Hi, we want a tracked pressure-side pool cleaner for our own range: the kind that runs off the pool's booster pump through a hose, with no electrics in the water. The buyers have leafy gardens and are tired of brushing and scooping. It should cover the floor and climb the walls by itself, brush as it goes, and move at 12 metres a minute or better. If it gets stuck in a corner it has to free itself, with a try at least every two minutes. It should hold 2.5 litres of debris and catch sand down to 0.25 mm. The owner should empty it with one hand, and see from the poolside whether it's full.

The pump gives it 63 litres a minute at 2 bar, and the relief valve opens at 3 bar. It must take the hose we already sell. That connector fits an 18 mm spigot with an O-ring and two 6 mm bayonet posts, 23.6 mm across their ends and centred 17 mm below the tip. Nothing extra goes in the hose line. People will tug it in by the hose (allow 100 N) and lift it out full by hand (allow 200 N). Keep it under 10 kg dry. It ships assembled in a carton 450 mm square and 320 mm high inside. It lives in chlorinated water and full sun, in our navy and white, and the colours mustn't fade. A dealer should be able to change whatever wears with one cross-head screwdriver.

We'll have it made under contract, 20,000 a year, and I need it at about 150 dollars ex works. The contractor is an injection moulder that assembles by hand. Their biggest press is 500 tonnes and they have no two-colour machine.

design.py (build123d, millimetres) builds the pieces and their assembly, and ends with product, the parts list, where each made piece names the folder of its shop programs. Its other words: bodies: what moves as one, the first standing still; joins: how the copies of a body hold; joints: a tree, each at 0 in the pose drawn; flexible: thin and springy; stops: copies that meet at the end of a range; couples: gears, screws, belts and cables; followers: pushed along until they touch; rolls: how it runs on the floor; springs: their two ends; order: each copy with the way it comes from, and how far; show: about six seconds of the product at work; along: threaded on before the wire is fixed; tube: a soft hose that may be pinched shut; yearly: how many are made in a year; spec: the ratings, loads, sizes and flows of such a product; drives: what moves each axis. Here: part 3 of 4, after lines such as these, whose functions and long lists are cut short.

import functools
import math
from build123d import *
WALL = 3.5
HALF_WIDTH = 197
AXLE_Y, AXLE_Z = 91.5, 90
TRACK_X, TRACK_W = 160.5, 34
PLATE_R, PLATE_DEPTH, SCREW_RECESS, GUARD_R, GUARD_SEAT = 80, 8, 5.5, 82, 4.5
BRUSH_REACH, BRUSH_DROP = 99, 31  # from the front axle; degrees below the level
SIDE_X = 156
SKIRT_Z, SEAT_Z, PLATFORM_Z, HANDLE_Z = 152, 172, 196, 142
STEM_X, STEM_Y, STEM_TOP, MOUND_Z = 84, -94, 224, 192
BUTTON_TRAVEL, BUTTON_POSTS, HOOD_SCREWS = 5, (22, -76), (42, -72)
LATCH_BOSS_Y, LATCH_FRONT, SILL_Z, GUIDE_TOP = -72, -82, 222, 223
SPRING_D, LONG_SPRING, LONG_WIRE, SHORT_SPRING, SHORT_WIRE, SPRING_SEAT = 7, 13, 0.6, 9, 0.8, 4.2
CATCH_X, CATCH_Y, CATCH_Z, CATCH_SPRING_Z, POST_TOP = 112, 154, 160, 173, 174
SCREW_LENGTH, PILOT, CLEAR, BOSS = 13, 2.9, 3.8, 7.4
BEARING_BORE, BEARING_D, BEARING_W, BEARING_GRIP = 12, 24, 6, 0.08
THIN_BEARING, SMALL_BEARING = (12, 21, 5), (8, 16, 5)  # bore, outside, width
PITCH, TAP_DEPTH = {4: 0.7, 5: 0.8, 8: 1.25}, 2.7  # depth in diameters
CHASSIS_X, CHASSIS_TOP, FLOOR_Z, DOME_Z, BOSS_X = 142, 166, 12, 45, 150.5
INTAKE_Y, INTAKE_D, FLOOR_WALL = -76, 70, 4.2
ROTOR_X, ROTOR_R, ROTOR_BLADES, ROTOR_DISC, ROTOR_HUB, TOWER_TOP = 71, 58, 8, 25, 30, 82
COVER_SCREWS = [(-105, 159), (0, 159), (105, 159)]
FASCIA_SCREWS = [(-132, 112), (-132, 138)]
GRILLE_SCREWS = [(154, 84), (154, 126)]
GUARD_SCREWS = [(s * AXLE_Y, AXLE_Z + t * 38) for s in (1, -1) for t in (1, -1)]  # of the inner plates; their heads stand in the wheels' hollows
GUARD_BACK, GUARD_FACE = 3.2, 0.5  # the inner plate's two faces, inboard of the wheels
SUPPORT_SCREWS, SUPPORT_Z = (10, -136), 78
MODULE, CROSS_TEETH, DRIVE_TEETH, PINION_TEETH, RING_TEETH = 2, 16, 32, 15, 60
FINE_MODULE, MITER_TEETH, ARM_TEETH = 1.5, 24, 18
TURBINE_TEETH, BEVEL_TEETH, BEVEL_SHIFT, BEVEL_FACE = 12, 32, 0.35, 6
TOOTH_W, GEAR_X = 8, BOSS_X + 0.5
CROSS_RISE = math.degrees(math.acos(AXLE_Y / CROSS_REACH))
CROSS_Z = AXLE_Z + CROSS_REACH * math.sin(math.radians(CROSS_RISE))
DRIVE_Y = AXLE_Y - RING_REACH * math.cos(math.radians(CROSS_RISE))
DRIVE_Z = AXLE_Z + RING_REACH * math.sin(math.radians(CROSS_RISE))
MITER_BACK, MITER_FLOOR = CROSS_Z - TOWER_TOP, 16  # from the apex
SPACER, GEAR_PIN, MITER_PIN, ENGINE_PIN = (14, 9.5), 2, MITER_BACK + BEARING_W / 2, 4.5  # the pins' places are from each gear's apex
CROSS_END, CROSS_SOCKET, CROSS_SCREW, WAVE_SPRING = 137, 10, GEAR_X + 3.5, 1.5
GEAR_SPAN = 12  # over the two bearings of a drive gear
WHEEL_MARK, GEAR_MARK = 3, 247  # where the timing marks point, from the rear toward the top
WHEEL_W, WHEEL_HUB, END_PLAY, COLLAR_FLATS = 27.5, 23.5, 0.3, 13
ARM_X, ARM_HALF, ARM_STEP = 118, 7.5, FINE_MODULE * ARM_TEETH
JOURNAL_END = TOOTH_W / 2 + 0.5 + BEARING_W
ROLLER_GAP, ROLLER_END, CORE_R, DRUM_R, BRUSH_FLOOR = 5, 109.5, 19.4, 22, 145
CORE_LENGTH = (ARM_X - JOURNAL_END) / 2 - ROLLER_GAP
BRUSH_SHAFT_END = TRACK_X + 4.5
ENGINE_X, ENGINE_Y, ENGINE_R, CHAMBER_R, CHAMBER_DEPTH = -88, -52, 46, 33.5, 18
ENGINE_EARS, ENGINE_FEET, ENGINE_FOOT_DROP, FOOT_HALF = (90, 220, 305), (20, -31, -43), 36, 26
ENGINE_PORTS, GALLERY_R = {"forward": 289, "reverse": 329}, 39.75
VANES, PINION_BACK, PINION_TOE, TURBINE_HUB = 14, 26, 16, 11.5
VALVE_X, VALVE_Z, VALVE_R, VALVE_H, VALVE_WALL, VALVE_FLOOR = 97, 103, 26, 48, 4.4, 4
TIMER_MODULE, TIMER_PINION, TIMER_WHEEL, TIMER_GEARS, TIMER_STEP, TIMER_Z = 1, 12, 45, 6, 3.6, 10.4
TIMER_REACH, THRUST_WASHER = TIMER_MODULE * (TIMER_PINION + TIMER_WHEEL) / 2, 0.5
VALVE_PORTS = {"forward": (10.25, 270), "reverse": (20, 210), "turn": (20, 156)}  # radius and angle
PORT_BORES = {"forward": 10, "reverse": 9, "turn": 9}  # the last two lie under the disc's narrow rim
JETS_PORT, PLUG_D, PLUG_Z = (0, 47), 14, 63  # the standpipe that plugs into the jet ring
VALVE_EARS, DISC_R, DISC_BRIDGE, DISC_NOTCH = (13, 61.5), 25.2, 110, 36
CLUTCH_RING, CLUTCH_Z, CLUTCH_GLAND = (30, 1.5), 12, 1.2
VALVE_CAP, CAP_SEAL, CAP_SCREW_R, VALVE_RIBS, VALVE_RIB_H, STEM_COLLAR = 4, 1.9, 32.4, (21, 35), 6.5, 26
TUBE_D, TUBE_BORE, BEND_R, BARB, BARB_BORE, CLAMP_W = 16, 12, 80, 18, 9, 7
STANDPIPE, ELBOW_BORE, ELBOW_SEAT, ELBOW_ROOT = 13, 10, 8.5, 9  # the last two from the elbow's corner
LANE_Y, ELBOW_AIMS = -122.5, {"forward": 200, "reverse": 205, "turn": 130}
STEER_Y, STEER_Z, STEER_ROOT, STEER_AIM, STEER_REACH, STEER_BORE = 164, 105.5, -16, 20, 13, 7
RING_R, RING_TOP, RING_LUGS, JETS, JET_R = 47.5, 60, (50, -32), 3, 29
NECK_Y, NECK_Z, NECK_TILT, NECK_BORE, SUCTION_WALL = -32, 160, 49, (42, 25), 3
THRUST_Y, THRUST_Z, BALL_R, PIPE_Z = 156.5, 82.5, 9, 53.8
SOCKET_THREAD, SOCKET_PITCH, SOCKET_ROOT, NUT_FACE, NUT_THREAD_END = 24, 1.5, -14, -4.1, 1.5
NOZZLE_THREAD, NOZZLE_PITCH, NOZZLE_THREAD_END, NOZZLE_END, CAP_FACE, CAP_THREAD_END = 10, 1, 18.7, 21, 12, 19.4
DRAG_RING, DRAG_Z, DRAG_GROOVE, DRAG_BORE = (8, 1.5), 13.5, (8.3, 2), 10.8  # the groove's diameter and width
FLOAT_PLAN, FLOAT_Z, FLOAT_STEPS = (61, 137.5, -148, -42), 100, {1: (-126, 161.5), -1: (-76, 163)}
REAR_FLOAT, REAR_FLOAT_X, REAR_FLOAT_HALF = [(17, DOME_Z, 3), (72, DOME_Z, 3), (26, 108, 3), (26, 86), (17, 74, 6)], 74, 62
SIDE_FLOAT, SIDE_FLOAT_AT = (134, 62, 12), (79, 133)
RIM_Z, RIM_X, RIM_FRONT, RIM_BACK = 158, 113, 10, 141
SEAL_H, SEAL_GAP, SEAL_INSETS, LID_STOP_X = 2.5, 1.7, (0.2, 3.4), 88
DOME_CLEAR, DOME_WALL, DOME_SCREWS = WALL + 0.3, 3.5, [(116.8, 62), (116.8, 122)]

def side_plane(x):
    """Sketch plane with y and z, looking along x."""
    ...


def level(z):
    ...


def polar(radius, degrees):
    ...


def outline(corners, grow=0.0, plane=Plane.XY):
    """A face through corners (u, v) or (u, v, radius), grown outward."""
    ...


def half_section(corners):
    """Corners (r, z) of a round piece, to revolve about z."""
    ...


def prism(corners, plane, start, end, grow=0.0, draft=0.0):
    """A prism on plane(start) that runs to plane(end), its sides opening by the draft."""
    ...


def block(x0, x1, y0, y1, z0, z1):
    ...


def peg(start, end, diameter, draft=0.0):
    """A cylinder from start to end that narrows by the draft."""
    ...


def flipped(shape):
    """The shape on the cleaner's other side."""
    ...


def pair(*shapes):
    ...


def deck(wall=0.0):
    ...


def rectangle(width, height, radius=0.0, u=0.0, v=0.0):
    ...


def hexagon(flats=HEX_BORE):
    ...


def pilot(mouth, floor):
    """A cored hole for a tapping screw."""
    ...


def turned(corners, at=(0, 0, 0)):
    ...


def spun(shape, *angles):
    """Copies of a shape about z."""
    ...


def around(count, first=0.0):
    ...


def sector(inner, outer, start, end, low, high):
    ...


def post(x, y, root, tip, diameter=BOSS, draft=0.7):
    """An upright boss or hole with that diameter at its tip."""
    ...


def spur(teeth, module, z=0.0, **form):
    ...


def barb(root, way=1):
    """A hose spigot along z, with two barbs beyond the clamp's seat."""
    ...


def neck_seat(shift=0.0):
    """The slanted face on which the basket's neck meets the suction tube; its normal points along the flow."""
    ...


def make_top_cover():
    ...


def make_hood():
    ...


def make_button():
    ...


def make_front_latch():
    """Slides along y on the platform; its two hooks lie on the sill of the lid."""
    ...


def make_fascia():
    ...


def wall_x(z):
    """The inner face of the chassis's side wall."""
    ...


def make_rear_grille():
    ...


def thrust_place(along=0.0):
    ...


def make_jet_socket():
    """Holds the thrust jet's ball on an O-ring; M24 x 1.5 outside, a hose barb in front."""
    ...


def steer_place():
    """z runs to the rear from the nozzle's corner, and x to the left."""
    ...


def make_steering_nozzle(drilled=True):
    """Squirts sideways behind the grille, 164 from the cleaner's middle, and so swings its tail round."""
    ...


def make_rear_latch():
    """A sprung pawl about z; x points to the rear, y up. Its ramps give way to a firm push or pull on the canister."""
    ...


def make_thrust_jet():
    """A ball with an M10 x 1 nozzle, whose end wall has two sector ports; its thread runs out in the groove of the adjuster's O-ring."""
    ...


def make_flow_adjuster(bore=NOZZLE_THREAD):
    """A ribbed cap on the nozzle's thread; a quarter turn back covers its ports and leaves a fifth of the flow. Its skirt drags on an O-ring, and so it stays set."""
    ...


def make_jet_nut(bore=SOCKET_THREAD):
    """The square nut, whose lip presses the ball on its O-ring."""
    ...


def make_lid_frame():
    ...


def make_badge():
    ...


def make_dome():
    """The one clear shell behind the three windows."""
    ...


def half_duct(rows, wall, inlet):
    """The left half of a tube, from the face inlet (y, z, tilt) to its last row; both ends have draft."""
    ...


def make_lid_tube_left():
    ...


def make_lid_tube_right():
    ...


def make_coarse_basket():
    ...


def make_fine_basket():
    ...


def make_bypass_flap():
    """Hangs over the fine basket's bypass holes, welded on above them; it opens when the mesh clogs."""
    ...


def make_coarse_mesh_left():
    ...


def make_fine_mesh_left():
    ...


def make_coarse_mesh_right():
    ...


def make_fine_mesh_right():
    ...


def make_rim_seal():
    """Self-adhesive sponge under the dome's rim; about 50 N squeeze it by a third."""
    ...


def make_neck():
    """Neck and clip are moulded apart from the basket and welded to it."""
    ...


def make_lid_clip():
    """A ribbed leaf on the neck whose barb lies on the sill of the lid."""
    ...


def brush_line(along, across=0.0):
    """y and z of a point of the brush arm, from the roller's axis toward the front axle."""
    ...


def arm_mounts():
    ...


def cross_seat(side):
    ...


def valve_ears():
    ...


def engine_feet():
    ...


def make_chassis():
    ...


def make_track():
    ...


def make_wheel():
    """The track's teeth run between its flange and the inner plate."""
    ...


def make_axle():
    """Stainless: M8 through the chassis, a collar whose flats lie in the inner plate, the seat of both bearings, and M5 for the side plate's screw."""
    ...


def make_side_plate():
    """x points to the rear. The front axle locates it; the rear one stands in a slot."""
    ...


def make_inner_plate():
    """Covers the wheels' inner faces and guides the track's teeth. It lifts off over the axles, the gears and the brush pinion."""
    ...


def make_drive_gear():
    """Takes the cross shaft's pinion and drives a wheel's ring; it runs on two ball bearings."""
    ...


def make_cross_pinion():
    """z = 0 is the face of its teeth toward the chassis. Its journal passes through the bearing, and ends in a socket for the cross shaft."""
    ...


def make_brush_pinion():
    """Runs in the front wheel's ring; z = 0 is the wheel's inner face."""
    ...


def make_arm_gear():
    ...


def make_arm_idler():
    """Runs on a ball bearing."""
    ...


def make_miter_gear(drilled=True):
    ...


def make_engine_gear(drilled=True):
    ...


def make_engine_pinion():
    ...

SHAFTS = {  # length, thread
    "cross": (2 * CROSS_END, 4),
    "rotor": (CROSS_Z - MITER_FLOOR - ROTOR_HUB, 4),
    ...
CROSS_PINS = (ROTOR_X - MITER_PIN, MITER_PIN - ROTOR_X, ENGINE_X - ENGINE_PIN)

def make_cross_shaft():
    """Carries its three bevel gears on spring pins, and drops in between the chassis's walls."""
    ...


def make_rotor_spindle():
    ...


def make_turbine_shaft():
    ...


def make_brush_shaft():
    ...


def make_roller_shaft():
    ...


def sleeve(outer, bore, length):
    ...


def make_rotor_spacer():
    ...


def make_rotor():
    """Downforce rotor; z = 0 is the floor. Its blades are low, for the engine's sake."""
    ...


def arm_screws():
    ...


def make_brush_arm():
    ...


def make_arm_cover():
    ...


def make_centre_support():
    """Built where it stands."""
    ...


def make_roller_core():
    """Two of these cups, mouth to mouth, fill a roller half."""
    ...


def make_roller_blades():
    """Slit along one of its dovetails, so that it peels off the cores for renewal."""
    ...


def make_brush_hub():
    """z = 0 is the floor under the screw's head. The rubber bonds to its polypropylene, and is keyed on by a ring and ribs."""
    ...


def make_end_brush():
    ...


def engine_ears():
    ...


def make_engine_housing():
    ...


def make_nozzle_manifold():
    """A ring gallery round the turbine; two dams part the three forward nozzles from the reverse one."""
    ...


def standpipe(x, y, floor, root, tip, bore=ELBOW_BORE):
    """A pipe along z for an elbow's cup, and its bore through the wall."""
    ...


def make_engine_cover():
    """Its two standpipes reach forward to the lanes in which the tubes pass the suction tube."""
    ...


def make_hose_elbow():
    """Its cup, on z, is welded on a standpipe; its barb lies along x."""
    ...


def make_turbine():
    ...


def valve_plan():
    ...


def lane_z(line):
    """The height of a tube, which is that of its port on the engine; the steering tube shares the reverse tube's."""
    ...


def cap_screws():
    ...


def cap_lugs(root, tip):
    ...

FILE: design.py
def make_valve_body():
    """The feed passes the timer on its way to the disc's three ports and to the jets' port, which is always open."""
    plug = PLUG_Z - VALVE_Z
    with BuildPart() as body:
        add(prism(valve_plan(), level, 0, VALVE_H, VALVE_WALL, -0.55))
        # Cored columns for the cap's screws, which also stiffen the wall
        add(cap_lugs(0, VALVE_H))
        add([hole for x, y in cap_screws() for hole in (pilot((x, y, VALVE_H), (x, y, VALVE_H - 12)), post(x, y, 0, VALVE_H - 14.5, PILOT, 0.55))], mode=Mode.SUBTRACT)
        add(prism(valve_plan(), level, VALVE_FLOOR, VALVE_H, 0, 0.55), mode=Mode.SUBTRACT)
        add(post(0, TIMER_REACH, 2, TIMER_Z + TIMER_STEP, 5.8))
        # Ribs against the water's pressure; the front one stands on the chassis
        ribs = [*(rectangle(62, 2.4, 0, 0, y) for y in VALVE_RIBS), rectangle(2.4, 44, 0, 0, 17), rectangle(31, 2.4, 0, 15.5, 0)]
        add([prism(rib, level, -VALVE_RIB_H, 0, 0, 1) & prism(valve_plan(), level, 0, -VALVE_RIB_H, VALVE_WALL - 0.5, -1) for rib in ribs])
        add([post(0, y, 0, -4.8, 6.6) for y in (0, TIMER_REACH)])
        add([peg((0, y, VALVE_H - 49.5), (0, y, 20), 2.97) for y in (0, TIMER_REACH)], mode=Mode.SUBTRACT)
        x, y = VALVE_EARS
        add(pair(prism([(x - 8, y - 6), (x + 5, y - 11), (x + 5.5, y + 5.5, 5), (x - 5.5, y + 5.5, 4)], level, 0, 3)))
        add(pair(peg((x, y, 0), (x, y, 3), CLEAR)), mode=Mode.SUBTRACT)
        # Standpipes for the three elbows, and the plug whose shoulder keeps its O-ring in the jet ring
        pipes = [standpipe(*polar(*port), VALVE_FLOOR, 0, lane_z(line) + ELBOW_SEAT - VALVE_Z, PORT_BORES[line]) for line, port in VALVE_PORTS.items()]
        add([pipe for pipe, _ in pipes])
        add(turned([(0, 0), (PLUG_D / 2 + 1.75, 0), (PLUG_D / 2 + 1.4, plug + 2.8), (PLUG_D / 2 + 0.05, plug + 2.8), (PLUG_D / 2, plug - 1.5), (PLUG_D / 2 - 0.5, plug - 2.3), (0, plug - 2.3)], (*JETS_PORT, 0)))
        add([*(bore for _, bore in pipes), peg((*JETS_PORT, plug - 2.3), (*JETS_PORT, VALVE_FLOOR), PLUG_D - 2.8, 0.55)], mode=Mode.SUBTRACT)
    return body.part


def make_valve_cap():
    """Screwed down on an O-ring, so that the timer can be cleaned."""
    inlet, flare = STEM_X - VALVE_X, (VALVE_H - VALVE_FLOOR) * math.tan(math.radians(0.55))
    with BuildPart() as cap:
        add(prism(valve_plan(), level, 0, VALVE_CAP, VALVE_WALL - flare, -0.6))
        add(cap_lugs(0, VALVE_CAP))
        add(prism(valve_plan(), level, -2, 0, flare - 0.1) - prism(valve_plan(), level, -2, 0, flare - 2))
        add(prism(valve_plan(), level, 0, 1.15, CAP_SEAL + 1) - prism(valve_plan(), level, 0, 1.15, CAP_SEAL - 1), mode=Mode.SUBTRACT)
        ribs = [*(rectangle(62, 2.4, 0, 0, y) for y in (TIMER_REACH / 2, TIMER_REACH + 5)), rectangle(2.4, 92, 0, 3, TIMER_REACH / 2), rectangle(32, 2.4, 0, 15, -5)]
        add([prism(rib, level, VALVE_CAP + 5, VALVE_CAP, 0, 1) & prism(valve_plan(), level, VALVE_CAP, VALVE_CAP + 5, 2, -1) for rib in ribs])
        for y, boss in ((0, 1.5), (TIMER_REACH, 12)):
            add(post(0, y, 0, -boss, 6.4))
            add(post(0, y, -boss, 0.7, 3.05, 0.55), mode=Mode.SUBTRACT)  # keeps the pin down
        add(turned([(9.85, 0), (12.4, 0), (12.3, 3), (9.85, 3)], (inlet, 0, VALVE_CAP)))
        add([peg((inlet, 0, 0), (inlet, 0, VALVE_CAP), 13, -0.6), *(post(x, y, VALVE_CAP, 0, CLEAR) for x, y in cap_screws())], mode=Mode.SUBTRACT)
    return cap.part


def make_valve_disc():
    """Turns clockwise. While its bridge shuts the forward port, its notch opens first the reverse port and then the steering port. Its ring carries the clutch's O-ring."""
    r, seat, top = CLUTCH_RING[0] / 2 + 0.1, CLUTCH_Z - VALVE_FLOOR - 1, TIMER_Z + TIMER_STEP - VALVE_FLOOR - 0.2
    bridge, notch = VALVE_PORTS["forward"][1] - 180, (VALVE_PORTS["reverse"][1] + VALVE_PORTS["turn"][1]) / 2 - 180
    with BuildPart() as disc:
        revolve(half_section([(1.6, 0), (DISC_R, 0), (DISC_R, 2.5), (r + 1.1, 2.5), (r + 1, seat), (r + 0.02, seat), (r - 0.02, top), (r - 1.1, top), (r - 1.25, 2.5), (4.6, 2.5), (4.5, TIMER_Z - VALVE_FLOOR),
                              (1.6, TIMER_Z - VALVE_FLOOR)]), Axis.Z)
        add([sector(5.7, r - 1.5, bridge + DISC_BRIDGE / 2, bridge + 360 - DISC_BRIDGE / 2, 0, 2.5),
             sector(r + 1.4, DISC_R + 1, notch - DISC_NOTCH / 2, notch + DISC_NOTCH / 2, 0, 2.5)], mode=Mode.SUBTRACT)
    return disc.part


def timer_pinion():
    return spur(TIMER_PINION, TIMER_MODULE, shift=0.25, thin=0.14, tip=0.9)


def timer_wheel():
    return spur(TIMER_WHEEL, TIMER_MODULE, TIMER_STEP, shift=-0.25, thin=0.14, tip=0.95)


def make_timer_gear():
    with BuildPart() as gear:
        extrude(timer_pinion(), TIMER_STEP, (0, 0, 1))
        extrude(timer_wheel(), 3, (0, 0, 1))
        add(peg((0, 0, TIMER_STEP), (0, 0, 2 * TIMER_STEP), 6))
        add(peg((0, 0, 0), (0, 0, 2 * TIMER_STEP), 3.2), mode=Mode.SUBTRACT)
        add(spun(peg((13.5, 0, TIMER_STEP), (13.5, 0, 2 * TIMER_STEP), 9), *around(6)), mode=Mode.SUBTRACT)
    return gear.part


def make_clutch_gear():
    """The timer's last wheel. Its skirt drives the disc through an O-ring, which slips at about 0.6 N m if grit jams the disc; the teeth bear 1.5."""
    r, low = CLUTCH_RING[0] / 2 + 0.1 + CLUTCH_GLAND, CLUTCH_Z - TIMER_Z - 2.4
    with BuildPart() as gear:
        extrude(timer_wheel(), 3, (0, 0, 1))
        revolve(half_section([(r, TIMER_STEP), (r, low + 1), (r + 0.5, low), (r + 1.6, low), (r + 1.7, TIMER_STEP)]), Axis.Z)
        add(peg((0, 0, 0), (0, 0, 2 * TIMER_STEP), 6))
        add([peg((0, 0, 0), (0, 0, 2 * TIMER_STEP), 3.2), *(sector(5, 13.8, a, a + 70, TIMER_STEP, 2 * TIMER_STEP) for a in around(4))], mode=Mode.SUBTRACT)
    return gear.part


def impeller_blade():
    return prism([(4.2, 5.6), (2.4, 5.6), (-4.2, 12.2), (-2.4, 12.2)], side_plane, 3, 19) & peg((0, 0, 0), (0, 0, 13), 38)


def make_timer_impeller():
    """Stands on a stainless washer; its hub clears the next wheel by 2."""
    hub = TIMER_STEP + 1
    with BuildPart() as impeller:
        extrude(timer_pinion(), hub, (0, 0, 1))
        revolve(half_section([(0, hub), (7.4, hub), (7.3, 12.2), (5, 12.2), (4.9, hub + 2.4), (3.2, hub + 2.4), (3.1, 13.6), (0, 13.6)]), Axis.Z)
        add(spun(impeller_blade() - peg((0, 0, 0), (0, 0, 13), 13), *around(5)))
        add([peg((0, 0, 0), (0, 0, hub), 3.2), peg((0, 0, hub), (0, 0, 14), 3.2, -0.55)], mode=Mode.SUBTRACT)
    return impeller.part


def make_feed_stem():
    """The collar passes a pull on the hose to the top cover."""
    top = STEM_TOP - VALVE_Z - VALVE_H - VALVE_CAP
    collar = top - STEM_TOP + MOUND_Z - WALL - 0.8
    with BuildPart() as stem:
        revolve(half_section([(7.1, 0), (9.75, 0), (9.75, top - 21.5), (9, top - 21), (9, top - 6.4), (7.8, top - 6.4), (7.8, top - 4), (9, top - 4), (9, top - 0.6), (8.4, top), (6.2, top)]), Axis.Z)
        revolve(half_section([(9, collar - 3), (STEM_COLLAR / 2, collar - 2.6), (STEM_COLLAR / 2, collar - 0.1), (9, collar)]), Axis.Z)
        add(pair(prism(rectangle(6, 6, 2, 0, top - 17), side_plane, 8.2, 11.8, 0, -2)))
        add(pair(prism(rectangle(2.6, 2.6, 0.6, 0, top - 17), side_plane, 9, 11.8, 0, 2)), mode=Mode.SUBTRACT)
    return stem.part


# ---------------------------------------------------------------- venturi jets and suction tube; the jets' origin lies on the intake's axis
def jets_inlet():
    return VALVE_X + JETS_PORT[0], STEM_Y + JETS_PORT[1] - INTAKE_Y


def jet_gallery(wall, low, high, draft=0.7):
    """The ring with its three lobes and the inlet arm, a wall inside its outline."""
    lean = (high - low) * math.tan(math.radians(draft))
    ring = turned([(INTAKE_D / 2 + wall, low), (RING_R - wall, low), (RING_R - wall - lean, high), (INTAKE_D / 2 + wall + lean, high)])
    lobe = prism(rectangle(19, 12, 6, JET_R + 3.5, 0), level, low, high, -wall, -draft)
    x, y = jets_inlet()
    reach = math.hypot(x, y)
    arm = prism(rectangle(reach - 27, 21, 10.5, reach / 2 + 24, 0), level, low, high, -wall, -draft)
    return ring + spun(lobe, *around(JETS, 90)) + spun(arm, math.degrees(math.atan2(y, x)))


def jet_lugs(low, high):
    x, y = RING_LUGS[0], RING_LUGS[1] - INTAKE_Y
    start, end = RING_R - 2, math.hypot(x, y) + 5.5
    return pair(*spun(prism([(start, -7), (end, -5.5, 5), (end, 5.5, 5), (start, 7)], level, low, high), math.degrees(math.atan2(y, x))))


def outlet_place():
    return Plane((0, RING_R, PIPE_Z), x_dir=(1, 0, 0), z_dir=(0, 1, 0)).location


def plug_socket():
    """The bore for the valve's plug, with a ledge for its O-ring."""
    r = PLUG_D / 2
    return turned([(0, RING_TOP - 3), (r + 0.2, RING_TOP - 3), (r + 0.15, PLUG_Z), (r + 1.6, PLUG_Z), (r + 1.65, PLUG_Z + 5), (r + 2.1, PLUG_Z + 6), (0, PLUG_Z + 6)], (*jets_inlet(), 0))


def make_jet_ring():
    """The suction tube is welded into its collar, whose notch takes the tube's key."""
    low, collar = DOME_Z + 2.5, INTAKE_D / 2 + SUCTION_WALL
    with BuildPart() as ring:
        add(jet_gallery(0, low, RING_TOP))
        add(turned([(collar + r, RING_TOP + z) for r, z in ((0.1, 0), (2.3, 0), (2.2, 3), (0.7, 3))]) - block(-2.2, 2.2, 0, RING_R, RING_TOP, RING_TOP + 3))
        add(spun(turned([(0, RING_TOP), (4.9, RING_TOP), (3.2, RING_TOP + 9), (0, RING_TOP + 9)], (JET_R, 0, 0)), *around(JETS, 90)))
        add([post(*jets_inlet(), RING_TOP, PLUG_Z + 6, PLUG_D + 6.4), outlet_place() * (barb(0) + peg((0, 0, -1.5), (0, 0, 0), TUBE_BORE + 0.2))])
        add(jet_lugs(RING_TOP - 3, RING_TOP))
        add(pair(post(RING_LUGS[0], RING_LUGS[1] - INTAKE_Y, RING_TOP - 3, RING_TOP, CLEAR, 0)), mode=Mode.SUBTRACT)
        add(jet_gallery(2.2, low, RING_TOP - 2.3), mode=Mode.SUBTRACT)
        add(spun(turned([(0, RING_TOP - 3), (3.2, RING_TOP - 3), (1.9, RING_TOP + 9), (0, RING_TOP + 9)], (JET_R, 0, 0)), *around(JETS, 90)), mode=Mode.SUBTRACT)
        add([plug_socket(), outlet_place() * outlet_bore(BARB)], mode=Mode.SUBTRACT)
    return ring.part


def outlet_bore(reach):
    return peg((0, 0, -4), (0, 0, reach), BARB_BORE - 1.6, -0.6)


def make_jet_base():
    with BuildPart() as base:
        add(jet_gallery(0, DOME_Z, DOME_Z + 2.5, 0))
        add(jet_gallery(2.35, DOME_Z + 2.5, DOME_Z + 3.5, 0))
    return base.part


def suction_duct():
    end = neck_seat(-WALL - 0.1).origin
    return [(INTAKE_Y, RING_TOP, 0, INTAKE_D / 2, INTAKE_D / 2), (INTAKE_Y + 1, RING_TOP + 14, 6, INTAKE_D / 2 + 0.5, INTAKE_D / 2 - 1), (-67, 102, 20, 37, 29),
            (-53.5, 131, 34, 39.5, 26), (end.Y, end.Z, NECK_TILT, *NECK_BORE)]


def make_suction_tube_left():
    with BuildPart() as half:
        add(half_duct(suction_duct(), SUCTION_WALL, suction_duct()[0]))
        add(prism(rectangle(3.6, 2.6, 0, INTAKE_Y + INTAKE_D / 2 + SUCTION_WALL + 0.5, RING_TOP + 1.6), side_plane, 0, 2))  # key
    return half.part


def make_suction_tube_right():
    with BuildPart() as half:
        add(flipped(make_suction_tube_left()))
    return half.part


# ---------------------------------------------------------------- floats; they leave about 7 N of weight under water, little enough to climb a wall
def float_step(side):
    """The room that a front float leaves for the valve or the engine."""
    y, z = FLOAT_STEPS[side]
    return prism([(y - 1.5, FLOAT_Z - 1), (0, FLOAT_Z - 1), (0, z), (y, z, 3)], side_plane, -150, 150)


def front_float(side):
    """Fills the front of a fender, and comes off with the top cover."""
    inner, outer, front, back = FLOAT_PLAN
    with BuildPart() as foam:
        add(prism(rectangle(outer - inner, back - front, 6, side * (inner + outer) / 2, (front + back) / 2), level, FLOAT_Z, 200, 0, -1) & deck(WALL))
        add(float_step(side), mode=Mode.SUBTRACT)
        if side * STEM_X > 0:
            add(prism(rectangle(80, STEM_COLLAR + 6, STEM_COLLAR / 2 + 3, STEM_X + STEM_COLLAR / 2 - 37, STEM_Y), level, FLOAT_Z, 200, 0, 1), mode=Mode.SUBTRACT)
    return foam.part


def make_front_float_left():
    return front_float(1)


def make_front_float_right():
    return front_float(-1)


def make_side_float():
    """Lies between the chassis's wall and the canister's well."""
    length, height, thickness = SIDE_FLOAT
    with BuildPart() as foam:
        extrude(outline(rectangle(length, height, 6)), thickness)
    return foam.part


def make_rear_float():
    """Lies on a rotor's recess, under the slope of the canister's well."""
    with BuildPart() as foam:
        add(pair(prism(REAR_FLOAT, side_plane, 0, REAR_FLOAT_HALF, 0, -0.5)))
    return foam.part


# ---------------------------------------------------------------- bought parts
def hose(*route):
    """Polyurethane tube along straights and bends of five diameters' radius."""
    spots, edges, start = [Vector(p) for p in route], [], Vector(route[0])
    for before, corner, after in zip(spots, spots[1:], spots[2:]):
        come, go = (corner - before).normalized(), (after - corner).normalized()
        back = BEND_R * math.tan(math.radians(come.get_angle(go)) / 2)
        edges += [Edge.make_line(start, corner - come * back), Edge.make_tangent_arc(corner - come * back, come, corner + go * back)]
        start = corner + go * back
    mouth = Plane(spots[0], z_dir=spots[1] - spots[0])
    with BuildPart() as tube:
        add(Solid.sweep(Face(Wire.make_circle(TUBE_D / 2, mouth), [Wire.make_circle(TUBE_BORE / 2, mouth)]), Wire([*edges, Edge.make_line(start, spots[-1])])))
    return tube.part


def valve_elbow(line):
    x, y = polar(*VALVE_PORTS[line])
    return Location((VALVE_X + x, STEM_Y + y, lane_z(line)), ELBOW_AIMS[line])


def engine_elbow(line):
    return Plane((ENGINE_X + polar(GALLERY_R, ENGINE_PORTS[line])[0], LANE_Y, lane_z(line)), x_dir=(1, 0, 0), z_dir=(0, 1, 0)).location


def hose_routes():
    """Each tube's ends and corners; it stops 0.5 short of its barbs' roots."""
    ahead = lambda elbow, distance=ELBOW_ROOT + 0.5: tuple((elbow * Pos(X=distance)).position)
    routes = {}
    for line in ENGINE_PORTS:
        start = valve_elbow(line)
        routes[line] = [ahead(start), ahead(start, (LANE_Y - start.position.Y) / polar(1, ELBOW_AIMS[line])[1]), ahead(engine_elbow(line))]
    start = valve_elbow("turn")
    routes["turn"] = [ahead(start), ahead(start, -start.position.X / polar(1, ELBOW_AIMS["turn"])[0]), (0, 55, lane_z("turn")), (0, 110, STEER_Z), (0, STEER_Y + STEER_ROOT - 0.5, STEER_Z)]
    routes["thrust"] = [(0, INTAKE_Y + RING_R + 0.5, PIPE_Z), (0, 40, PIPE_Z), (0, 102, THRUST_Z), (0, THRUST_Y + SOCKET_ROOT - 0.5, THRUST_Z)]
    return routes


def screw(thread, length, head, height, tip=0.0):
    """A pan-head screw with a cross recess."""
    r = thread / 2
    with BuildPart() as part:
        revolve(half_section([(0, -length), (r - 0.4 if not tip else 0.35, -length), (r, -length + (tip or 0.4)), (r, 0), (head / 2, 0), (head / 2, height, height / 2), (0, height)]), Axis.Z)
        add(spun(prism(rectangle(min(0.55 * head, 9), min(0.12 * head, 2)), level, 0.3 * height, height), 0, 90), mode=Mode.SUBTRACT)
    return part.part


def washer_screw(thread, length, washer, tip=0.0):
    """A low-head screw with a captive washer."""
    with BuildPart() as part:
        add(screw(thread, length, 7, 2.8, tip))
        Cylinder(washer / 2, 0.8, align=(Align.CENTER, Align.CENTER, Align.MIN))
    return part.part


def make_lock_nut():
    with BuildPart() as nut:
        extrude(outline(hexagon(13)), 6.8)
        revolve(half_section([(0, 6.8), (6.1, 6.8), (5.2, 9.2), (0, 9.2)]), Axis.Z)
        add(peg((0, 0, 0), (0, 0, 10), 8), mode=Mode.SUBTRACT)
    return nut.part


def o_ring(bore, cord):
    with BuildPart() as ring:
        Torus((bore + cord) / 2, cord / 2)
    return ring.part


def make_cap_seal():
    """An O-ring as it lies in the cap's groove."""
    path = outline(valve_plan(), CAP_SEAL).outer_wire()
    with BuildPart() as ring:
        add(Solid.sweep(Face(Wire.make_circle(0.75, Plane(path @ 0, z_dir=path % 0))), path))
    return ring.part


def dowel(length, diameter=3):
    r = diameter / 2
    with BuildPart() as pin:
        revolve(half_section([(0, 0), (r - 0.3, 0), (r, 0.3), (r, length - 0.3), (r - 0.3, length), (0, length)]), Axis.Z)
    return pin.part


def races(bore, outside, width):
    split, middle = bore / 2 + 0.16 * (outside - bore), width / 2
    track = lambda r: [(r, 0), (r, middle - 1), (r - 0.6, middle), (r, middle + 1), (r, width)]
    with BuildPart() as inner_race:
        revolve(half_section([*track(split), (bore / 2, width), (bore / 2, 0)]), Axis.Z)
    with BuildPart() as outer_race:
        revolve(half_section([*track(split + 0.05), (outside / 2, width), (outside / 2, 0)]), Axis.Z)
    return inner_race.part, outer_race.part


def make_long_spring():
    return sleeve(SPRING_D, SPRING_D - 2 * LONG_WIRE, LONG_SPRING)


def make_short_spring():
    return sleeve(SPRING_D, SPRING_D - 2 * SHORT_WIRE, SHORT_SPRING)


# ---------------------------------------------------------------- where the copies stand
SIDES = {"left": 1, "right": -1}
CORNERS = {f"{end} {side}": (s, e) for end, e in (("front", -1), ("rear", 1)) for side, s in SIDES.items()}
ROLLER_Y, ROLLER_Z = brush_line(0)


def on_x(x, y, z, side=1, angle=0.0, way=1):
    """z points outboard (way -1: inboard), and x at that angle from the rear toward the top."""
    return Plane((side * x, y, z), x_dir=(0, *polar(1, angle)), z_dir=(side * way, 0, 0)).location


def facing(point, up):
    return Plane(point, z_dir=up).location


def meshed(angle, teeth, mate, toward):
    """Where a tooth of the mate stands, whose axis lies in the direction toward."""
    return toward + 180 - 180 / mate - (angle - toward) * teeth / mate


def in_mesh(end, wheel, gear):
    """The angles nearest to those given at which a wheel and its drive gear mesh with the cross shaft's pinion."""
    toward = 90 - end * (90 + CROSS_RISE)
    nearest = lambda first, teeth, wanted: first + round((wanted - first) * teeth / 360) * 360 / teeth
    gear = nearest(meshed(0, CROSS_TEETH, DRIVE_TEETH, toward), DRIVE_TEETH, gear)
    return nearest(toward + 180 + (gear - toward - 180) * PINION_TEETH / RING_TEETH, RING_TEETH, wheel), gear


# Gears, wheels and brush pinions go on with their timing marks pointing the same way as their fellows'; tracks and roller shaft then fit
WHEEL_ANGLE, DRIVE_ANGLE = ({end: in_mesh(end, WHEEL_MARK, GEAR_MARK)[k] for end in (-1, 1)} for k in (0, 1))
ARM_ANGLE = [180 + BRUSH_DROP + (WHEEL_ANGLE[-1] - 180 - BRUSH_DROP) * RING_TEETH / PINION_TEETH]  # pinion, idler, roller
for _ in range(2):
    ARM_ANGLE.append(meshed(ARM_ANGLE[-1], ARM_TEETH, ARM_TEETH, 180 + BRUSH_DROP))
ARM_ANGLE[2] = math.remainder(ARM_ANGLE[2], 360 / ARM_TEETH)  # the rows of drain holes face forward
TIMER_ANGLE = [0.0]  # from the gear on the valve's disc up to the impeller
for k in range(TIMER_GEARS):
    TIMER_ANGLE.append(meshed(TIMER_ANGLE[-1], TIMER_WHEEL, TIMER_PINION, 90 + 180 * (k % 2)))

ENGINE = Plane((ENGINE_X, ENGINE_Y, CROSS_Z), x_dir=(1, 0, 0), z_dir=(0, -1, 0)).location
ENGINE_APEX = Plane((ENGINE_X, 0, CROSS_Z), x_dir=(1, 0, 0), z_dir=(0, 1, 0)).location
VALVE, JETS_AT = Location((VALVE_X, STEM_Y, VALVE_Z)), Location((0, INTAKE_Y, 0))
WHEELS = {name: on_x(TRACK_X, e * AXLE_Y, AXLE_Z, s, WHEEL_ANGLE[e]) for name, (s, e) in CORNERS.items()}
ROTORS = {side: Location((s * ROTOR_X, 0, 0), 180 / MITER_TEETH) for side, s in SIDES.items()}
ARMS = {side: on_x(ARM_X, ROLLER_Y, ROLLER_Z, s, BRUSH_DROP) for side, s in SIDES.items()}
TIMER = [VALVE * Location((0, TIMER_REACH * (k % 2), TIMER_Z + TIMER_STEP * k + THRUST_WASHER * (k == TIMER_GEARS)), a) for k, a in enumerate(TIMER_ANGLE)]
ROTOR_SHAFT_TOP = CROSS_Z - MITER_FLOOR


def on_roller(x, side, way=1):
    return on_x(x, ROLLER_Y, ROLLER_Z, side, ARM_ANGLE[2], way)


def on_brush_shaft(x, side, way=1):
    return on_x(x, *brush_line(2 * ARM_STEP), side, ARM_ANGLE[0], way)


BEARINGS = {
    **{f"{name} wheel": [place, place * Pos(Z=WHEEL_HUB - BEARING_W)] for name, place in WHEELS.items()},
    **{f"{side} rotor": [place * Pos(Z=z) for z in (DOME_Z - 3, TOWER_TOP - BEARING_W)] for side, place in ROTORS.items()},
    "cross shaft": [on_x(cross_seat(s), 0, CROSS_Z, s) for s in (1, -1)],
    "turbine": [ENGINE * Pos(Z=z) for z in (-BEARING_W, ENGINE_Y + PINION_BACK)],
    **{f"{side} arm": [place * Pos(Z=z) for z in (JOURNAL_END - BEARING_W, -JOURNAL_END)] for side, place in ARMS.items()},
}
SMALL_BEARINGS = {
    **{f"{name} drive gear": [on_x(GEAR_X + x, e * DRIVE_Y, DRIVE_Z, s) for x in (0, GEAR_SPAN - SMALL_BEARING[2])] for name, (s, e) in CORNERS.items()},
    **{f"{side} brush idler": [place * Pos(ARM_STEP, 0, -SMALL_BEARING[2] / 2)] for side, place in ARMS.items()},
}
THIN_BEARINGS = {f"{side} brush pinion": [on_brush_shaft(BOSS_X - THIN_BEARING[2], s)] for side, s in SIDES.items()}

TAPPING_SCREWS = {
    "cover": [on_x(SIDE_X, y, z, s) for s in (1, -1) for y, z in COVER_SCREWS],
    "fascia": [on_x(SIDE_X, y, z, s) for s in (1, -1) for y, z in FASCIA_SCREWS],
    "grille": [on_x(CHASSIS_X, y, z, s) for s in (1, -1) for y, z in GRILLE_SCREWS],
    "arm mounts": [on_x(CHASSIS_X, y, z, s) for s in (1, -1) for y, z in arm_mounts()],
    "inner plates": [on_x(TRACK_X - GUARD_FACE, y, z, s) for s in (1, -1) for y, z in GUARD_SCREWS],
    **{f"{side} arm": [place * facing((x, y, 2.6 - ARM_HALF), (0, 0, -1)) for x, y in arm_screws()] for side, place in ARMS.items()},
    "support": [Pos(s * SUPPORT_SCREWS[0], SUPPORT_SCREWS[1], SUPPORT_Z + 2.6) for s in (1, -1)],
    "engine": [ENGINE * facing((x, y, -3), (0, 0, -1)) for x, y in engine_ears()],
    "engine feet": [Pos(x, y, CROSS_Z - ENGINE_FOOT_DROP + 3) for x, y in engine_feet()],
    "jets": [Pos(s * RING_LUGS[0], RING_LUGS[1], RING_TOP) for s in (1, -1)],
    "valve": [Pos(x, y, VALVE_Z + 3) for x, y in valve_ears()],
    "valve cap": [VALVE * Pos(x, y, VALVE_H + VALVE_CAP) for x, y in cap_screws()],
    "hood": [facing((s * HOOD_SCREWS[0], HOOD_SCREWS[1], PLATFORM_Z - WALL), (0, 0, -1)) for s in (1, -1)],
    "dome": [facing((s * x, y, RIM_Z + SEAL_GAP), (0, 0, -1)) for s in (1, -1) for x, y in DOME_SCREWS],
}
WASHER_SCREWS = {**{name: [on_x(GEAR_X + GEAR_SPAN + END_PLAY, e * DRIVE_Y, DRIVE_Z, s)] for name, (s, e) in CORNERS.items()}, "latch": [Pos(0, LATCH_BOSS_Y, PLATFORM_Z + 3.3)]}
SHAFT_SCREWS = {
    **{f"{side} rotor": [place * facing((0, 0, ROTOR_SHAFT_TOP - SHAFTS["rotor"][0]), (0, 0, -1)), place * Pos(Z=ROTOR_SHAFT_TOP)] for side, place in ROTORS.items()},
    "turbine": [ENGINE * Pos(Z=TURBINE_HUB), ENGINE_APEX * Pos(Z=-PINION_TOE)],
    **{f"{side} brush pinion": [on_brush_shaft(BRUSH_SHAFT_END, s), on_brush_shaft(ARM_X - JOURNAL_END, s, -1)] for side, s in SIDES.items()},
}
HOSES = hose_routes()
CLAMPS = {name: [facing(a, Vector(b) - Vector(a)) * Pos(Z=1) for a, b in ((route[0], route[1]), (route[-1], route[-2]))] for name, route in HOSES.items()}
ELBOWS = {line: [valve_elbow(line), *([engine_elbow(line)] if line in ENGINE_PORTS else [])] for line in VALVE_PORTS}


def every(groups):
    return [place for group in groups.values() for place in group]


if __name__ == "__main__":
    track, side_plate, wheel, axle, drive_gear = make_track(), make_side_plate(), make_wheel(), make_axle(), make_drive_gear()
    cross_pinion, miter_gear, arm_gear, brush_pinion, timer_gear = make_cross_pinion(), make_miter_gear(), make_arm_gear(), make_brush_pinion(), make_timer_gear()
    hose_elbow, rotor, rotor_spindle, brush_shaft = make_hose_elbow(), make_rotor(), make_rotor_spindle(), make_brush_shaft()
    brush_arm, arm_cover, arm_idler, roller_core, roller_blades = make_brush_arm(), make_arm_cover(), make_arm_idler(), make_roller_core(), make_roller_blades()
    brush_hub, end_brush, rear_latch, long_spring, short_spring = make_brush_hub(), make_end_brush(), make_rear_latch(), make_long_spring(), make_short_spring()
    (inner_race, outer_race), (thin_inner, thin_outer), (small_inner, small_outer) = races(BEARING_BORE, BEARING_D, BEARING_W), races(*THIN_BEARING), races(*SMALL_BEARING)
    lock_nut, clamp, gear_pin = make_lock_nut(), sleeve(TUBE_D + 0.6, TUBE_D - 0.6, CLAMP_W), dowel(12, GEAR_PIN)
    pinion_screw, brush_screw = washer_screw(4, 25, 12), screw(5, 12, 26, 4)
    tapping_screw, gear_screw, shaft_screw, hub_screw = screw(3.5, SCREW_LENGTH, 6.6, 2.9, 2.8), washer_screw(3.5, 9.5, 12, 2.8), washer_screw(4, 8, 12), screw(5, 12, 17.5, 4)
    rear_float, side_float = make_rear_float(), make_side_float()
    inner_plate, rotor_spacer, timer_pin, latch_pin = make_inner_plate(), make_rotor_spacer(), dowel(50), dowel(24)
    assembly = Compound(children=[
        Location() * make_chassis(),  # Chassis-1
        Location() * make_top_cover(),  # Top cover-1
        Location() * make_fascia(),  # Fascia-1
        Location() * make_rear_grille(),  # Rear grille-1
        Location() * make_hood(),  # Button hood-1
        Location() * make_button(),  # Release button-1
        Location() * make_front_latch(),  # Front latch-1
        *[Plane((s * CATCH_X, CATCH_Y, CATCH_Z), x_dir=(0, 1, 0), z_dir=(1, 0, 0)).location * rear_latch for s in (1, -1)],  # Rear latch
        *[on_x(CATCH_X - 12, CATCH_Y, CATCH_Z, s) * latch_pin for s in (1, -1)],  # Latch pin
        *[facing((s * CATCH_X, CATCH_Y + SPRING_SEAT, CATCH_SPRING_Z), (0, -1, 0)) * short_spring for s in (1, -1)],  # Short spring
        *[Pos(s * BUTTON_POSTS[0], BUTTON_POSTS[1], PLATFORM_Z) * long_spring for s in (1, -1)],  # Long spring
        facing((0, LATCH_FRONT, PLATFORM_Z + 3.7), (0, -1, 0)) * long_spring,  # Long spring-3
        Location() * make_lid_frame(),  # Lid frame-1
        Location() * make_badge(),  # Badge plate-1
        Location() * make_dome(),  # Clear dome-1
        Location() * make_lid_tube_left(),  # Lid tube left-1
        Location() * make_lid_tube_right(),  # Lid tube right-1
        Location() * make_coarse_basket(),  # Coarse basket-1
        Location() * make_coarse_mesh_left(),  # Coarse mesh left-1
        Location() * make_coarse_mesh_right(),  # Coarse mesh right-1
        Location() * make_fine_basket(),  # Fine basket-1
        Location() * make_fine_mesh_left(),  # Fine mesh left-1
        Location() * make_fine_mesh_right(),  # Fine mesh right-1
        Location() * make_bypass_flap(),  # Bypass flap-1
        Location() * make_neck(),  # Basket neck-1
        Location() * make_lid_clip(),  # Lid clip-1
        Pos(Z=RIM_Z + SEAL_GAP - SEAL_H) * make_rim_seal(),  # Rim seal-1
        *[on_x(TRACK_X, 0, AXLE_Z, s) * track for s in (1, -1)],  # Track
        *[on_x(HALF_WIDTH, 0, AXLE_Z, s) * side_plate for s in (1, -1)],  # Side plate
        *[Plane((s * TRACK_X, 0, AXLE_Z), x_dir=(0, s, 0), z_dir=(s, 0, 0)).location * inner_plate for s in (1, -1)],  # Inner plate
        *[place * wheel for place in WHEELS.values()],  # Wheel
        *[on_x(TRACK_X, e * AXLE_Y, AXLE_Z, s) * axle for s, e in CORNERS.values()],  # Axle
        *[on_x(wall_x(AXLE_Z - 7), e * AXLE_Y, AXLE_Z, s, 0, -1) * lock_nut for s, e in CORNERS.values()],  # Axle nut
        *[on_x(HALF_WIDTH - SCREW_RECESS, e * AXLE_Y, AXLE_Z, s, 20) * hub_screw for s, e in CORNERS.values()],  # Hub screw
        *[on_roller(BRUSH_FLOOR, s) * brush_screw for s in (1, -1)],  # Brush screw
        *[on_x(GEAR_X, e * DRIVE_Y, DRIVE_Z, s, DRIVE_ANGLE[e]) * drive_gear for s, e in CORNERS.values()],  # Drive gear
        on_x(0, 0, CROSS_Z) * make_cross_shaft(),  # Cross shaft-1
        *[on_x(GEAR_X, 0, CROSS_Z, s) * cross_pinion for s in (1, -1)],  # Cross pinion
        *[on_x(ROTOR_X, 0, CROSS_Z, s) * miter_gear for s in (1, -1)],  # Miter gear
        *[place * Pos(Z=CROSS_Z) * miter_gear for place in ROTORS.values()],  # Miter gear
        on_x(ENGINE_X, 0, CROSS_Z) * make_engine_gear(),  # Engine gear-1
        *[Pos(x, 0, CROSS_Z - 6) * gear_pin for x in CROSS_PINS],  # Gear pin
        on_x(BOSS_X - WAVE_SPRING, 0, CROSS_Z) * sleeve(15, BEARING_BORE + 0.3, WAVE_SPRING),  # Wave spring-1
        *[on_x(CROSS_SCREW, 0, CROSS_Z, s) * pinion_screw for s in (1, -1)],  # Pinion screw
        *[place * rotor for place in ROTORS.values()],  # Rotor
        *[place * Pos(Z=DOME_Z - 3 + BEARING_W) * rotor_spacer for place in ROTORS.values()],  # Rotor spacer
        *[place * Pos(Z=ROTOR_SHAFT_TOP - SHAFTS["rotor"][0] / 2) * rotor_spindle for place in ROTORS.values()],  # Rotor spindle
        ENGINE * make_engine_housing(),  # Engine housing-1
        ENGINE * make_nozzle_manifold(),  # Nozzle manifold-1
        ENGINE * Pos(Z=CHAMBER_DEPTH) * make_engine_cover(),  # Engine cover-1
        ENGINE * make_turbine(),  # Turbine-1
        ENGINE * Pos(Z=TURBINE_HUB - SHAFTS["turbine"][0] / 2) * make_turbine_shaft(),  # Turbine shaft-1
        ENGINE_APEX * make_engine_pinion(),  # Engine pinion-1
        *[place * brush_arm for place in ARMS.values()],  # Brush arm
        *[place * Rot(X=180) * arm_cover for place in ARMS.values()],  # Arm cover
        *[place * arm_gear for s in (1, -1) for place in (on_brush_shaft(ARM_X, s), on_roller(ARM_X, s))],  # Arm gear
        *[on_x(ARM_X, *brush_line(ARM_STEP), s, ARM_ANGLE[1]) * arm_idler for s in (1, -1)],  # Arm idler
        *[on_brush_shaft(TRACK_X, s) * brush_pinion for s in (1, -1)],  # Brush pinion
        *[on_brush_shaft(BRUSH_SHAFT_END - SHAFTS["brush"][0] / 2, s) * brush_shaft for s in (1, -1)],  # Brush shaft
        on_roller(0, 1) * make_roller_shaft(),  # Roller shaft-1
        Location() * make_centre_support(),  # Centre support-1
        *[on_roller(x, s, way) * roller_core for s in (1, -1) for x, way in ((ROLLER_GAP, 1), (ROLLER_GAP + 2 * CORE_LENGTH, -1))],  # Roller core
        *[on_roller(ROLLER_GAP, s) * roller_blades for s in (1, -1)],  # Roller blades
        *[on_roller(BRUSH_FLOOR, s) * brush_hub for s in (1, -1)],  # Brush hub
        *[on_roller(BRUSH_FLOOR, s) * end_brush for s in (1, -1)],  # End brush
        VALVE * make_valve_body(),  # Valve body-1
        VALVE * Pos(Z=VALVE_H) * make_valve_cap(),  # Valve cap-1
        VALVE * Pos(Z=VALVE_H + 0.55) * make_cap_seal(),  # Cap O-ring-1
        VALVE * Pos(Z=VALVE_FLOOR) * make_valve_disc(),  # Valve disc-1
        VALVE * Pos(Z=CLUTCH_Z) * o_ring(*CLUTCH_RING),  # Clutch O-ring-1
        TIMER[0] * make_clutch_gear(),  # Clutch gear-1
        *[place * timer_gear for place in TIMER[1:-1]],  # Timer gear
        TIMER[-1] * Pos(Z=-THRUST_WASHER) * sleeve(7, 3.2, THRUST_WASHER),  # Thrust washer-1
        TIMER[-1] * make_timer_impeller(),  # Timer impeller-1
        *[VALVE * Pos(0, y, VALVE_H - 49.5) * timer_pin for y in (0, TIMER_REACH)],  # Timer pin
        Pos(STEM_X, STEM_Y, VALVE_Z + VALVE_H + VALVE_CAP) * make_feed_stem(),  # Feed stem-1
        Pos(STEM_X, STEM_Y, STEM_TOP - 5.2) * o_ring(15.5, 1.5),  # Stem O-ring-1
        JETS_AT * Pos(*jets_inlet(), PLUG_Z + 1.2) * o_ring(PLUG_D, 2),  # Plug O-ring-1
        JETS_AT * make_jet_ring(),  # Jet ring-1
        JETS_AT * make_jet_base(),  # Jet base-1
        Location() * make_suction_tube_left(),  # Suction tube left-1
        Location() * make_suction_tube_right(),  # Suction tube right-1
        thrust_place() * make_jet_socket(),  # Jet socket-1
        thrust_place() * make_thrust_jet(),  # Thrust jet-1
        thrust_place() * make_flow_adjuster(),  # Flow adjuster-1
        thrust_place() * make_jet_nut(),  # Jet nut-1
        thrust_place(-6.4) * o_ring(12.5, 2),  # Jet O-ring-1
        thrust_place(DRAG_Z) * o_ring(*DRAG_RING),  # Adjuster O-ring-1
        steer_place() * make_steering_nozzle(),  # Steering nozzle-1
        *[place * hose_elbow for place in every(ELBOWS)],  # Hose elbow
        Location() * hose(*HOSES["forward"]),  # Forward tube-1
        Location() * hose(*HOSES["reverse"]),  # Reverse tube-1
        Location() * hose(*HOSES["turn"]),  # Turn tube-1
        Location() * hose(*HOSES["thrust"]),  # Thrust tube-1
        *[place * clamp for place in every(CLAMPS)],  # Tube clamp
        Location() * make_front_float_left(),  # Front float left-1
        Location() * make_front_float_right(),  # Front float right-1
        *[Pos(X=s * REAR_FLOAT_X) * rear_float for s in (1, -1)],  # Rear float
        *[Plane((s * wall_x(SIDE_FLOAT_AT[1]), *SIDE_FLOAT_AT), x_dir=(0, 1, 0), z_dir=(-s, 0, wall_x(1) - wall_x(0))).location * side_float for s in (1, -1)],  # Side float
        *[place * inner_race for place in every(BEARINGS)],  # Inner race
        *[place * outer_race for place in every(BEARINGS)],  # Outer race
        *[place * small_inner for place in every(SMALL_BEARINGS)],  # Small inner race
        *[place * small_outer for place in every(SMALL_BEARINGS)],  # Small outer race
        *[place * thin_inner for place in every(THIN_BEARINGS)],  # Thin inner race
        *[place * thin_outer for place in every(THIN_BEARINGS)],  # Thin outer race
        *[place * tapping_screw for place in every(TAPPING_SCREWS)],  # Tapping screw
        *[place * gear_screw for place in every(WASHER_SCREWS)],  # Washer screw
        *[place * shaft_screw for place in every(SHAFT_SCREWS)],  # Shaft screw
    ])


# ---------------------------------------------------------------- the product
def copies(piece, groups, *names):
    """Names of the copies in those groups."""
    owners = [name for name, group in groups.items() for _ in group]
    return [f"{piece}-{k + 1}" for k, owner in enumerate(owners) if owner in names]


def tapping(*names):
    return copies("Tapping screw", TAPPING_SCREWS, *names)


def end_screws(name):
    return copies("Shaft screw", SHAFT_SCREWS, name)


def inner(*names):
    return [c for piece, groups in (("Inner", BEARINGS), ("Small inner", SMALL_BEARINGS), ("Thin inner", THIN_BEARINGS)) for c in copies(f"{piece} race", groups, *names)]


def outer(*names):
    return [c.replace("Inner", "Outer").replace("inner", "outer") for c in inner(*names)]


def clamps(line):
    return copies("Tube clamp", CLAMPS, line)


def elbows(line):
    return copies("Hose elbow", ELBOWS, line)


def numbered(piece, *numbers):
    return [f"{piece}-{n}" for n in numbers]


def put(names, way=None, travel=30, **more):
    return {"put": [names] if isinstance(names, str) else list(names), **({"from": list(way), "travel": travel} if way is not None else {}), **more}


def group(name, *steps):
    return {"group": name, "steps": list(steps)}


def bearing(name, k, way):
    return put([inner(name)[k], outer(name)[k]], way, 15)


def either_side(names, travel=20):
    """Left copies from the left, then right copies from the right."""
    half = len(names) // 2
    return [put(names[:half], LEFT, travel), put(names[half:], RIGHT, travel)]


def hinge(name, at, axis, on="frame", **more):
    return {"name": name, "type": "hinge", "on": on, "moves": name, "at": list(at), "axis": list(axis), **more}


def couple(follows, drive, ratio, *between):
    return {"follows": follows, "drive": drive, "ratio": ratio, "between": list(between)}


def made(material, finish, *names, **more):
    return {name: {"folder": name.lower().replace(" ", "_"), "material": material, "finish": finish, **more} for name in names}


def glass_bearing(number, size, inner_name, outer_name, grams):
    unit = {"bought": "ball bearing {}, {} x {} x {}, acetal races and glass balls".format(number, *size), "material": ACETAL, "finish": WHITE}
    return {inner_name: {**unit, "grams": grams[0]}, outer_name: {**unit, "grams": grams[1]}}


def thread(outside, d, pitch, start, end):
    return {"male": outside, "d": d, "pitch": pitch, "from": [0, 0, start], "to": [0, 0, end]}


def male(d, pitch, length):
    return [thread(True, d, pitch, 0, -length)]


def tapped(name):
    length, d = SHAFTS[name]
    return [thread(False, d, PITCH[d], s * length / 2, s * (length / 2 - TAP_DEPTH * d)) for s in (1, -1)]


LEFT, RIGHT, FRONT, BACK, UP, DOWN = (1, 0, 0), (-1, 0, 0), (0, -1, 0), (0, 1, 0), (0, 0, 1), (0, 0, -1)
NAVY, WHITE, BLACK, GREY, DARK = "#22365c plastic", "#f2f2f0 plastic", "#1e1e1e plastic", "#a4a4a4 plastic", "#3a3a3a plastic"
STEEL, ACETAL, RUBBER = "stainless steel 316", "acetal (POM)", "#242424 plastic"
MAIN, FEED = "front left wheel", [STEM_X, STEM_Y, STEM_TOP - 3]
LIFT, RELEASED, UNLATCHED = 175, {"release button": BUTTON_TRAVEL}, {"Front latch-1": [0, -BUTTON_TRAVEL, 0]}
MESHES = [f"{stage} mesh {side}-1" for stage in ("Coarse", "Fine") for side in SIDES]
BARBS = {"forward": elbows("forward"), "reverse": elbows("reverse"), "turn": [*elbows("turn"), "Steering nozzle-1"], "thrust": ["Jet ring-1", "Jet socket-1"]}
TUBES = {line: f"{line.capitalize()} tube-1" for line in HOSES}
TIMER_BODIES = ["valve disc", *(f"timer gear {k}" for k in range(2, TIMER_GEARS + 1)), "timer impeller"]
TIMER_COPIES = ["Clutch gear-1", *numbered("Timer gear", *range(1, TIMER_GEARS)), "Timer impeller-1"]
BACKING, TURNING = (180 + way * (VALVE_PORTS["turn"][1] - VALVE_PORTS["reverse"][1]) / 2 for way in (1, -1))  # angles of the valve's disc

bodies = {
    "frame": ["Chassis-1"],
    **{f"{name} wheel": [f"Wheel-{k}", *outer(f"{name} wheel")] for k, name in enumerate(CORNERS, 1)},
    **{f"{name} drive gear": [f"Drive gear-{k}", *outer(f"{name} drive gear")] for k, name in enumerate(CORNERS, 1)},
    "cross shaft": ["Cross shaft-1", "Engine gear-1", *(c for p in ("Cross pinion", "Miter gear", "Pinion screw") for c in numbered(p, 1, 2)),
                    *numbered("Gear pin", 1, 2, 3), "Wave spring-1", *inner("cross shaft")],
    "turbine": ["Turbine-1", "Turbine shaft-1", "Engine pinion-1", *inner("turbine"), *end_screws("turbine")],
    "roller": ["Roller shaft-1", *numbered("Roller core", 1, 2, 3, 4), *(c for p in ("Roller blades", "Brush hub", "End brush", "Brush screw") for c in numbered(p, 1, 2)),
               *numbered("Arm gear", 2, 4), *inner("left arm", "right arm")],
    **{name: [copy] for name, copy in zip(TIMER_BODIES, TIMER_COPIES)},
    "valve disc": ["Valve disc-1", "Clutch O-ring-1", "Clutch gear-1"],
    TIMER_BODIES[-3]: [TIMER_COPIES[-3], "Thrust washer-1"],
    "release button": ["Release button-1"],
    "front latch": ["Front latch-1"],
    "canister": ["Coarse basket-1", "Fine basket-1", *MESHES, "Bypass flap-1", "Basket neck-1", "Lid clip-1", "Rim seal-1", "Clear dome-1", "Lid tube left-1", "Lid tube right-1",
                 "Lid frame-1", "Badge plate-1", *tapping("dome")],
    "thrust jet": ["Thrust jet-1", "Adjuster O-ring-1"],
    "flow adjuster": ["Flow adjuster-1"],
}
joints = [
    *(hinge(f"{name} wheel", (s * TRACK_X, e * AXLE_Y, AXLE_Z), LEFT) for name, (s, e) in CORNERS.items()),
    *(hinge(f"{name} drive gear", (s * GEAR_X, e * DRIVE_Y, DRIVE_Z), LEFT) for name, (s, e) in CORNERS.items()),
    hinge("cross shaft", (0, 0, CROSS_Z), LEFT),
    hinge("turbine", (ENGINE_X, ENGINE_Y, CROSS_Z), BACK),
    hinge("roller", (0, ROLLER_Y, ROLLER_Z), LEFT),
    *(hinge(name, place.position, DOWN) for name, place in zip(TIMER_BODIES, TIMER)),
    {"name": "release button", "type": "slide", "on": "frame", "moves": "release button", "at": [0, BUTTON_POSTS[1], 215], "axis": DOWN, "range": [0, BUTTON_TRAVEL]},
    {"name": "front latch", "type": "slide", "on": "frame", "moves": "front latch", "at": [0, LATCH_BOSS_Y, PLATFORM_Z], "axis": FRONT, "range": [0, BUTTON_TRAVEL]},
    {"name": "canister", "type": "slide", "on": "frame", "moves": "canister", "at": [0, CATCH_Y, POST_TOP], "axis": UP, "range": [0, LIFT], "comes_out": True, "after": RELEASED,
     "holds_by": "hand"},
    {"name": "thrust jet", "type": "ball", "on": "frame", "moves": "thrust jet", "at": [0, THRUST_Y, THRUST_Z], "axis": BACK, "range": [-20, 20], "holds_by": ["Jet O-ring-1", "Thrust jet-1"]},
    {"name": "flow adjuster", "type": "screw", "on": "thrust jet", "moves": "flow adjuster", "at": [0, THRUST_Y + 18, THRUST_Z], "axis": BACK, "pitch": NOZZLE_PITCH, "range": [0, 2700],
     "comes_out": True, "holds_by": ["Adjuster O-ring-1", "Flow adjuster-1"]},
]
STEP_UP, STEP_DOWN = RING_TEETH / PINION_TEETH, CROSS_TEETH / DRIVE_TEETH
couples = [
    couple("front left drive gear", MAIN, STEP_UP, "Drive gear-1", "Wheel-1"),
    couple("cross shaft", "front left drive gear", -1 / STEP_DOWN, "Cross pinion-1", "Drive gear-1"),
    couple("turbine", "cross shaft", -BEVEL_TEETH / TURBINE_TEETH, "Engine pinion-1", "Engine gear-1"),
    *(couple(f"{name} drive gear", "cross shaft", -STEP_DOWN, f"Drive gear-{k}", f"Cross pinion-{2 - k % 2}") for k, name in enumerate(CORNERS, 1) if k > 1),
    couple("front right wheel", "front right drive gear", 1 / STEP_UP, "Wheel-2", "Drive gear-2"),
    couple("roller", "left brush idler", -1, "Arm gear-2", "Arm idler-1"),
    *(couple(TIMER_BODIES[k + 1], TIMER_BODIES[k], -TIMER_WHEEL / TIMER_PINION, TIMER_COPIES[k + 1], TIMER_COPIES[k]) for k in range(TIMER_GEARS)),
]
followers = [{"joint": "front latch", "between": ["Front latch-1", "Release button-1"], "toward": -1}]
springs = [{"copy": "Long spring-3", "from": ["frame", [0, LATCH_FRONT - LONG_SPRING, PLATFORM_Z + 3.7]], "to": ["front latch", [0, LATCH_FRONT, PLATFORM_Z + 3.7]]}]
joins = [
    ["Engine cover-1", "Nozzle manifold-1", "weld"], ["Feed stem-1", "Valve cap-1", "weld"], ["Jet ring-1", "Jet base-1", "weld"],
    ["Suction tube left-1", "Suction tube right-1", "weld"], ["Lid tube left-1", "Lid tube right-1", "weld"], ["Basket neck-1", "Coarse basket-1", "weld"],
    ["Lid clip-1", "Basket neck-1", "weld"], ["Jet socket-1", "Rear grille-1", "weld"], ["Badge plate-1", "Lid frame-1", "glue"], ["Rim seal-1", "Clear dome-1", "glue"],
    ["Steering nozzle-1", "Rear grille-1", "weld"], ["Lid frame-1", "Lid clip-1", "snap"], ["Fine basket-1", "Coarse basket-1", "snap"],
    ["Bypass flap-1", "Fine basket-1", "weld"],
    *([c.split()[0] + " basket-1", c, "weld"] for c in MESHES),
    *([c, holder, "weld"] for line in ELBOWS for c, holder in zip(elbows(line), ("Valve body-1", "Engine cover-1"))),
    *([f"Gear pin-{k}", "Cross shaft-1", "press"] for k in (1, 2, 3)),
    ["Clutch O-ring-1", "Valve disc-1", "press"], ["Clutch O-ring-1", "Clutch gear-1", "press"],
    *([f"Timer pin-{k}", "Valve body-1", "press"] for k in (1, 2)),
    *([c, f"Wheel-{k}", "press"] for k, name in enumerate(CORNERS, 1) for c in outer(f"{name} wheel")),
    *([c, f"Drive gear-{k}", "press"] for k, name in enumerate(CORNERS, 1) for c in outer(f"{name} drive gear")),
    *([c, "Chassis-1", "press"] for c in outer("left rotor", "right rotor", "cross shaft", *THIN_BEARINGS)),
    *([c, "Engine housing-1", "press"] for c in outer("turbine")),
    *([TUBES[line], fitting, "clamp"] for line, ends in BARBS.items() for fitting in ends),
    *([c, tube, "crimp"] for line, tube in TUBES.items() for c in clamps(line)),
]
arm_steps, rotor_steps, pinion_steps, module_steps = [], [], [], []
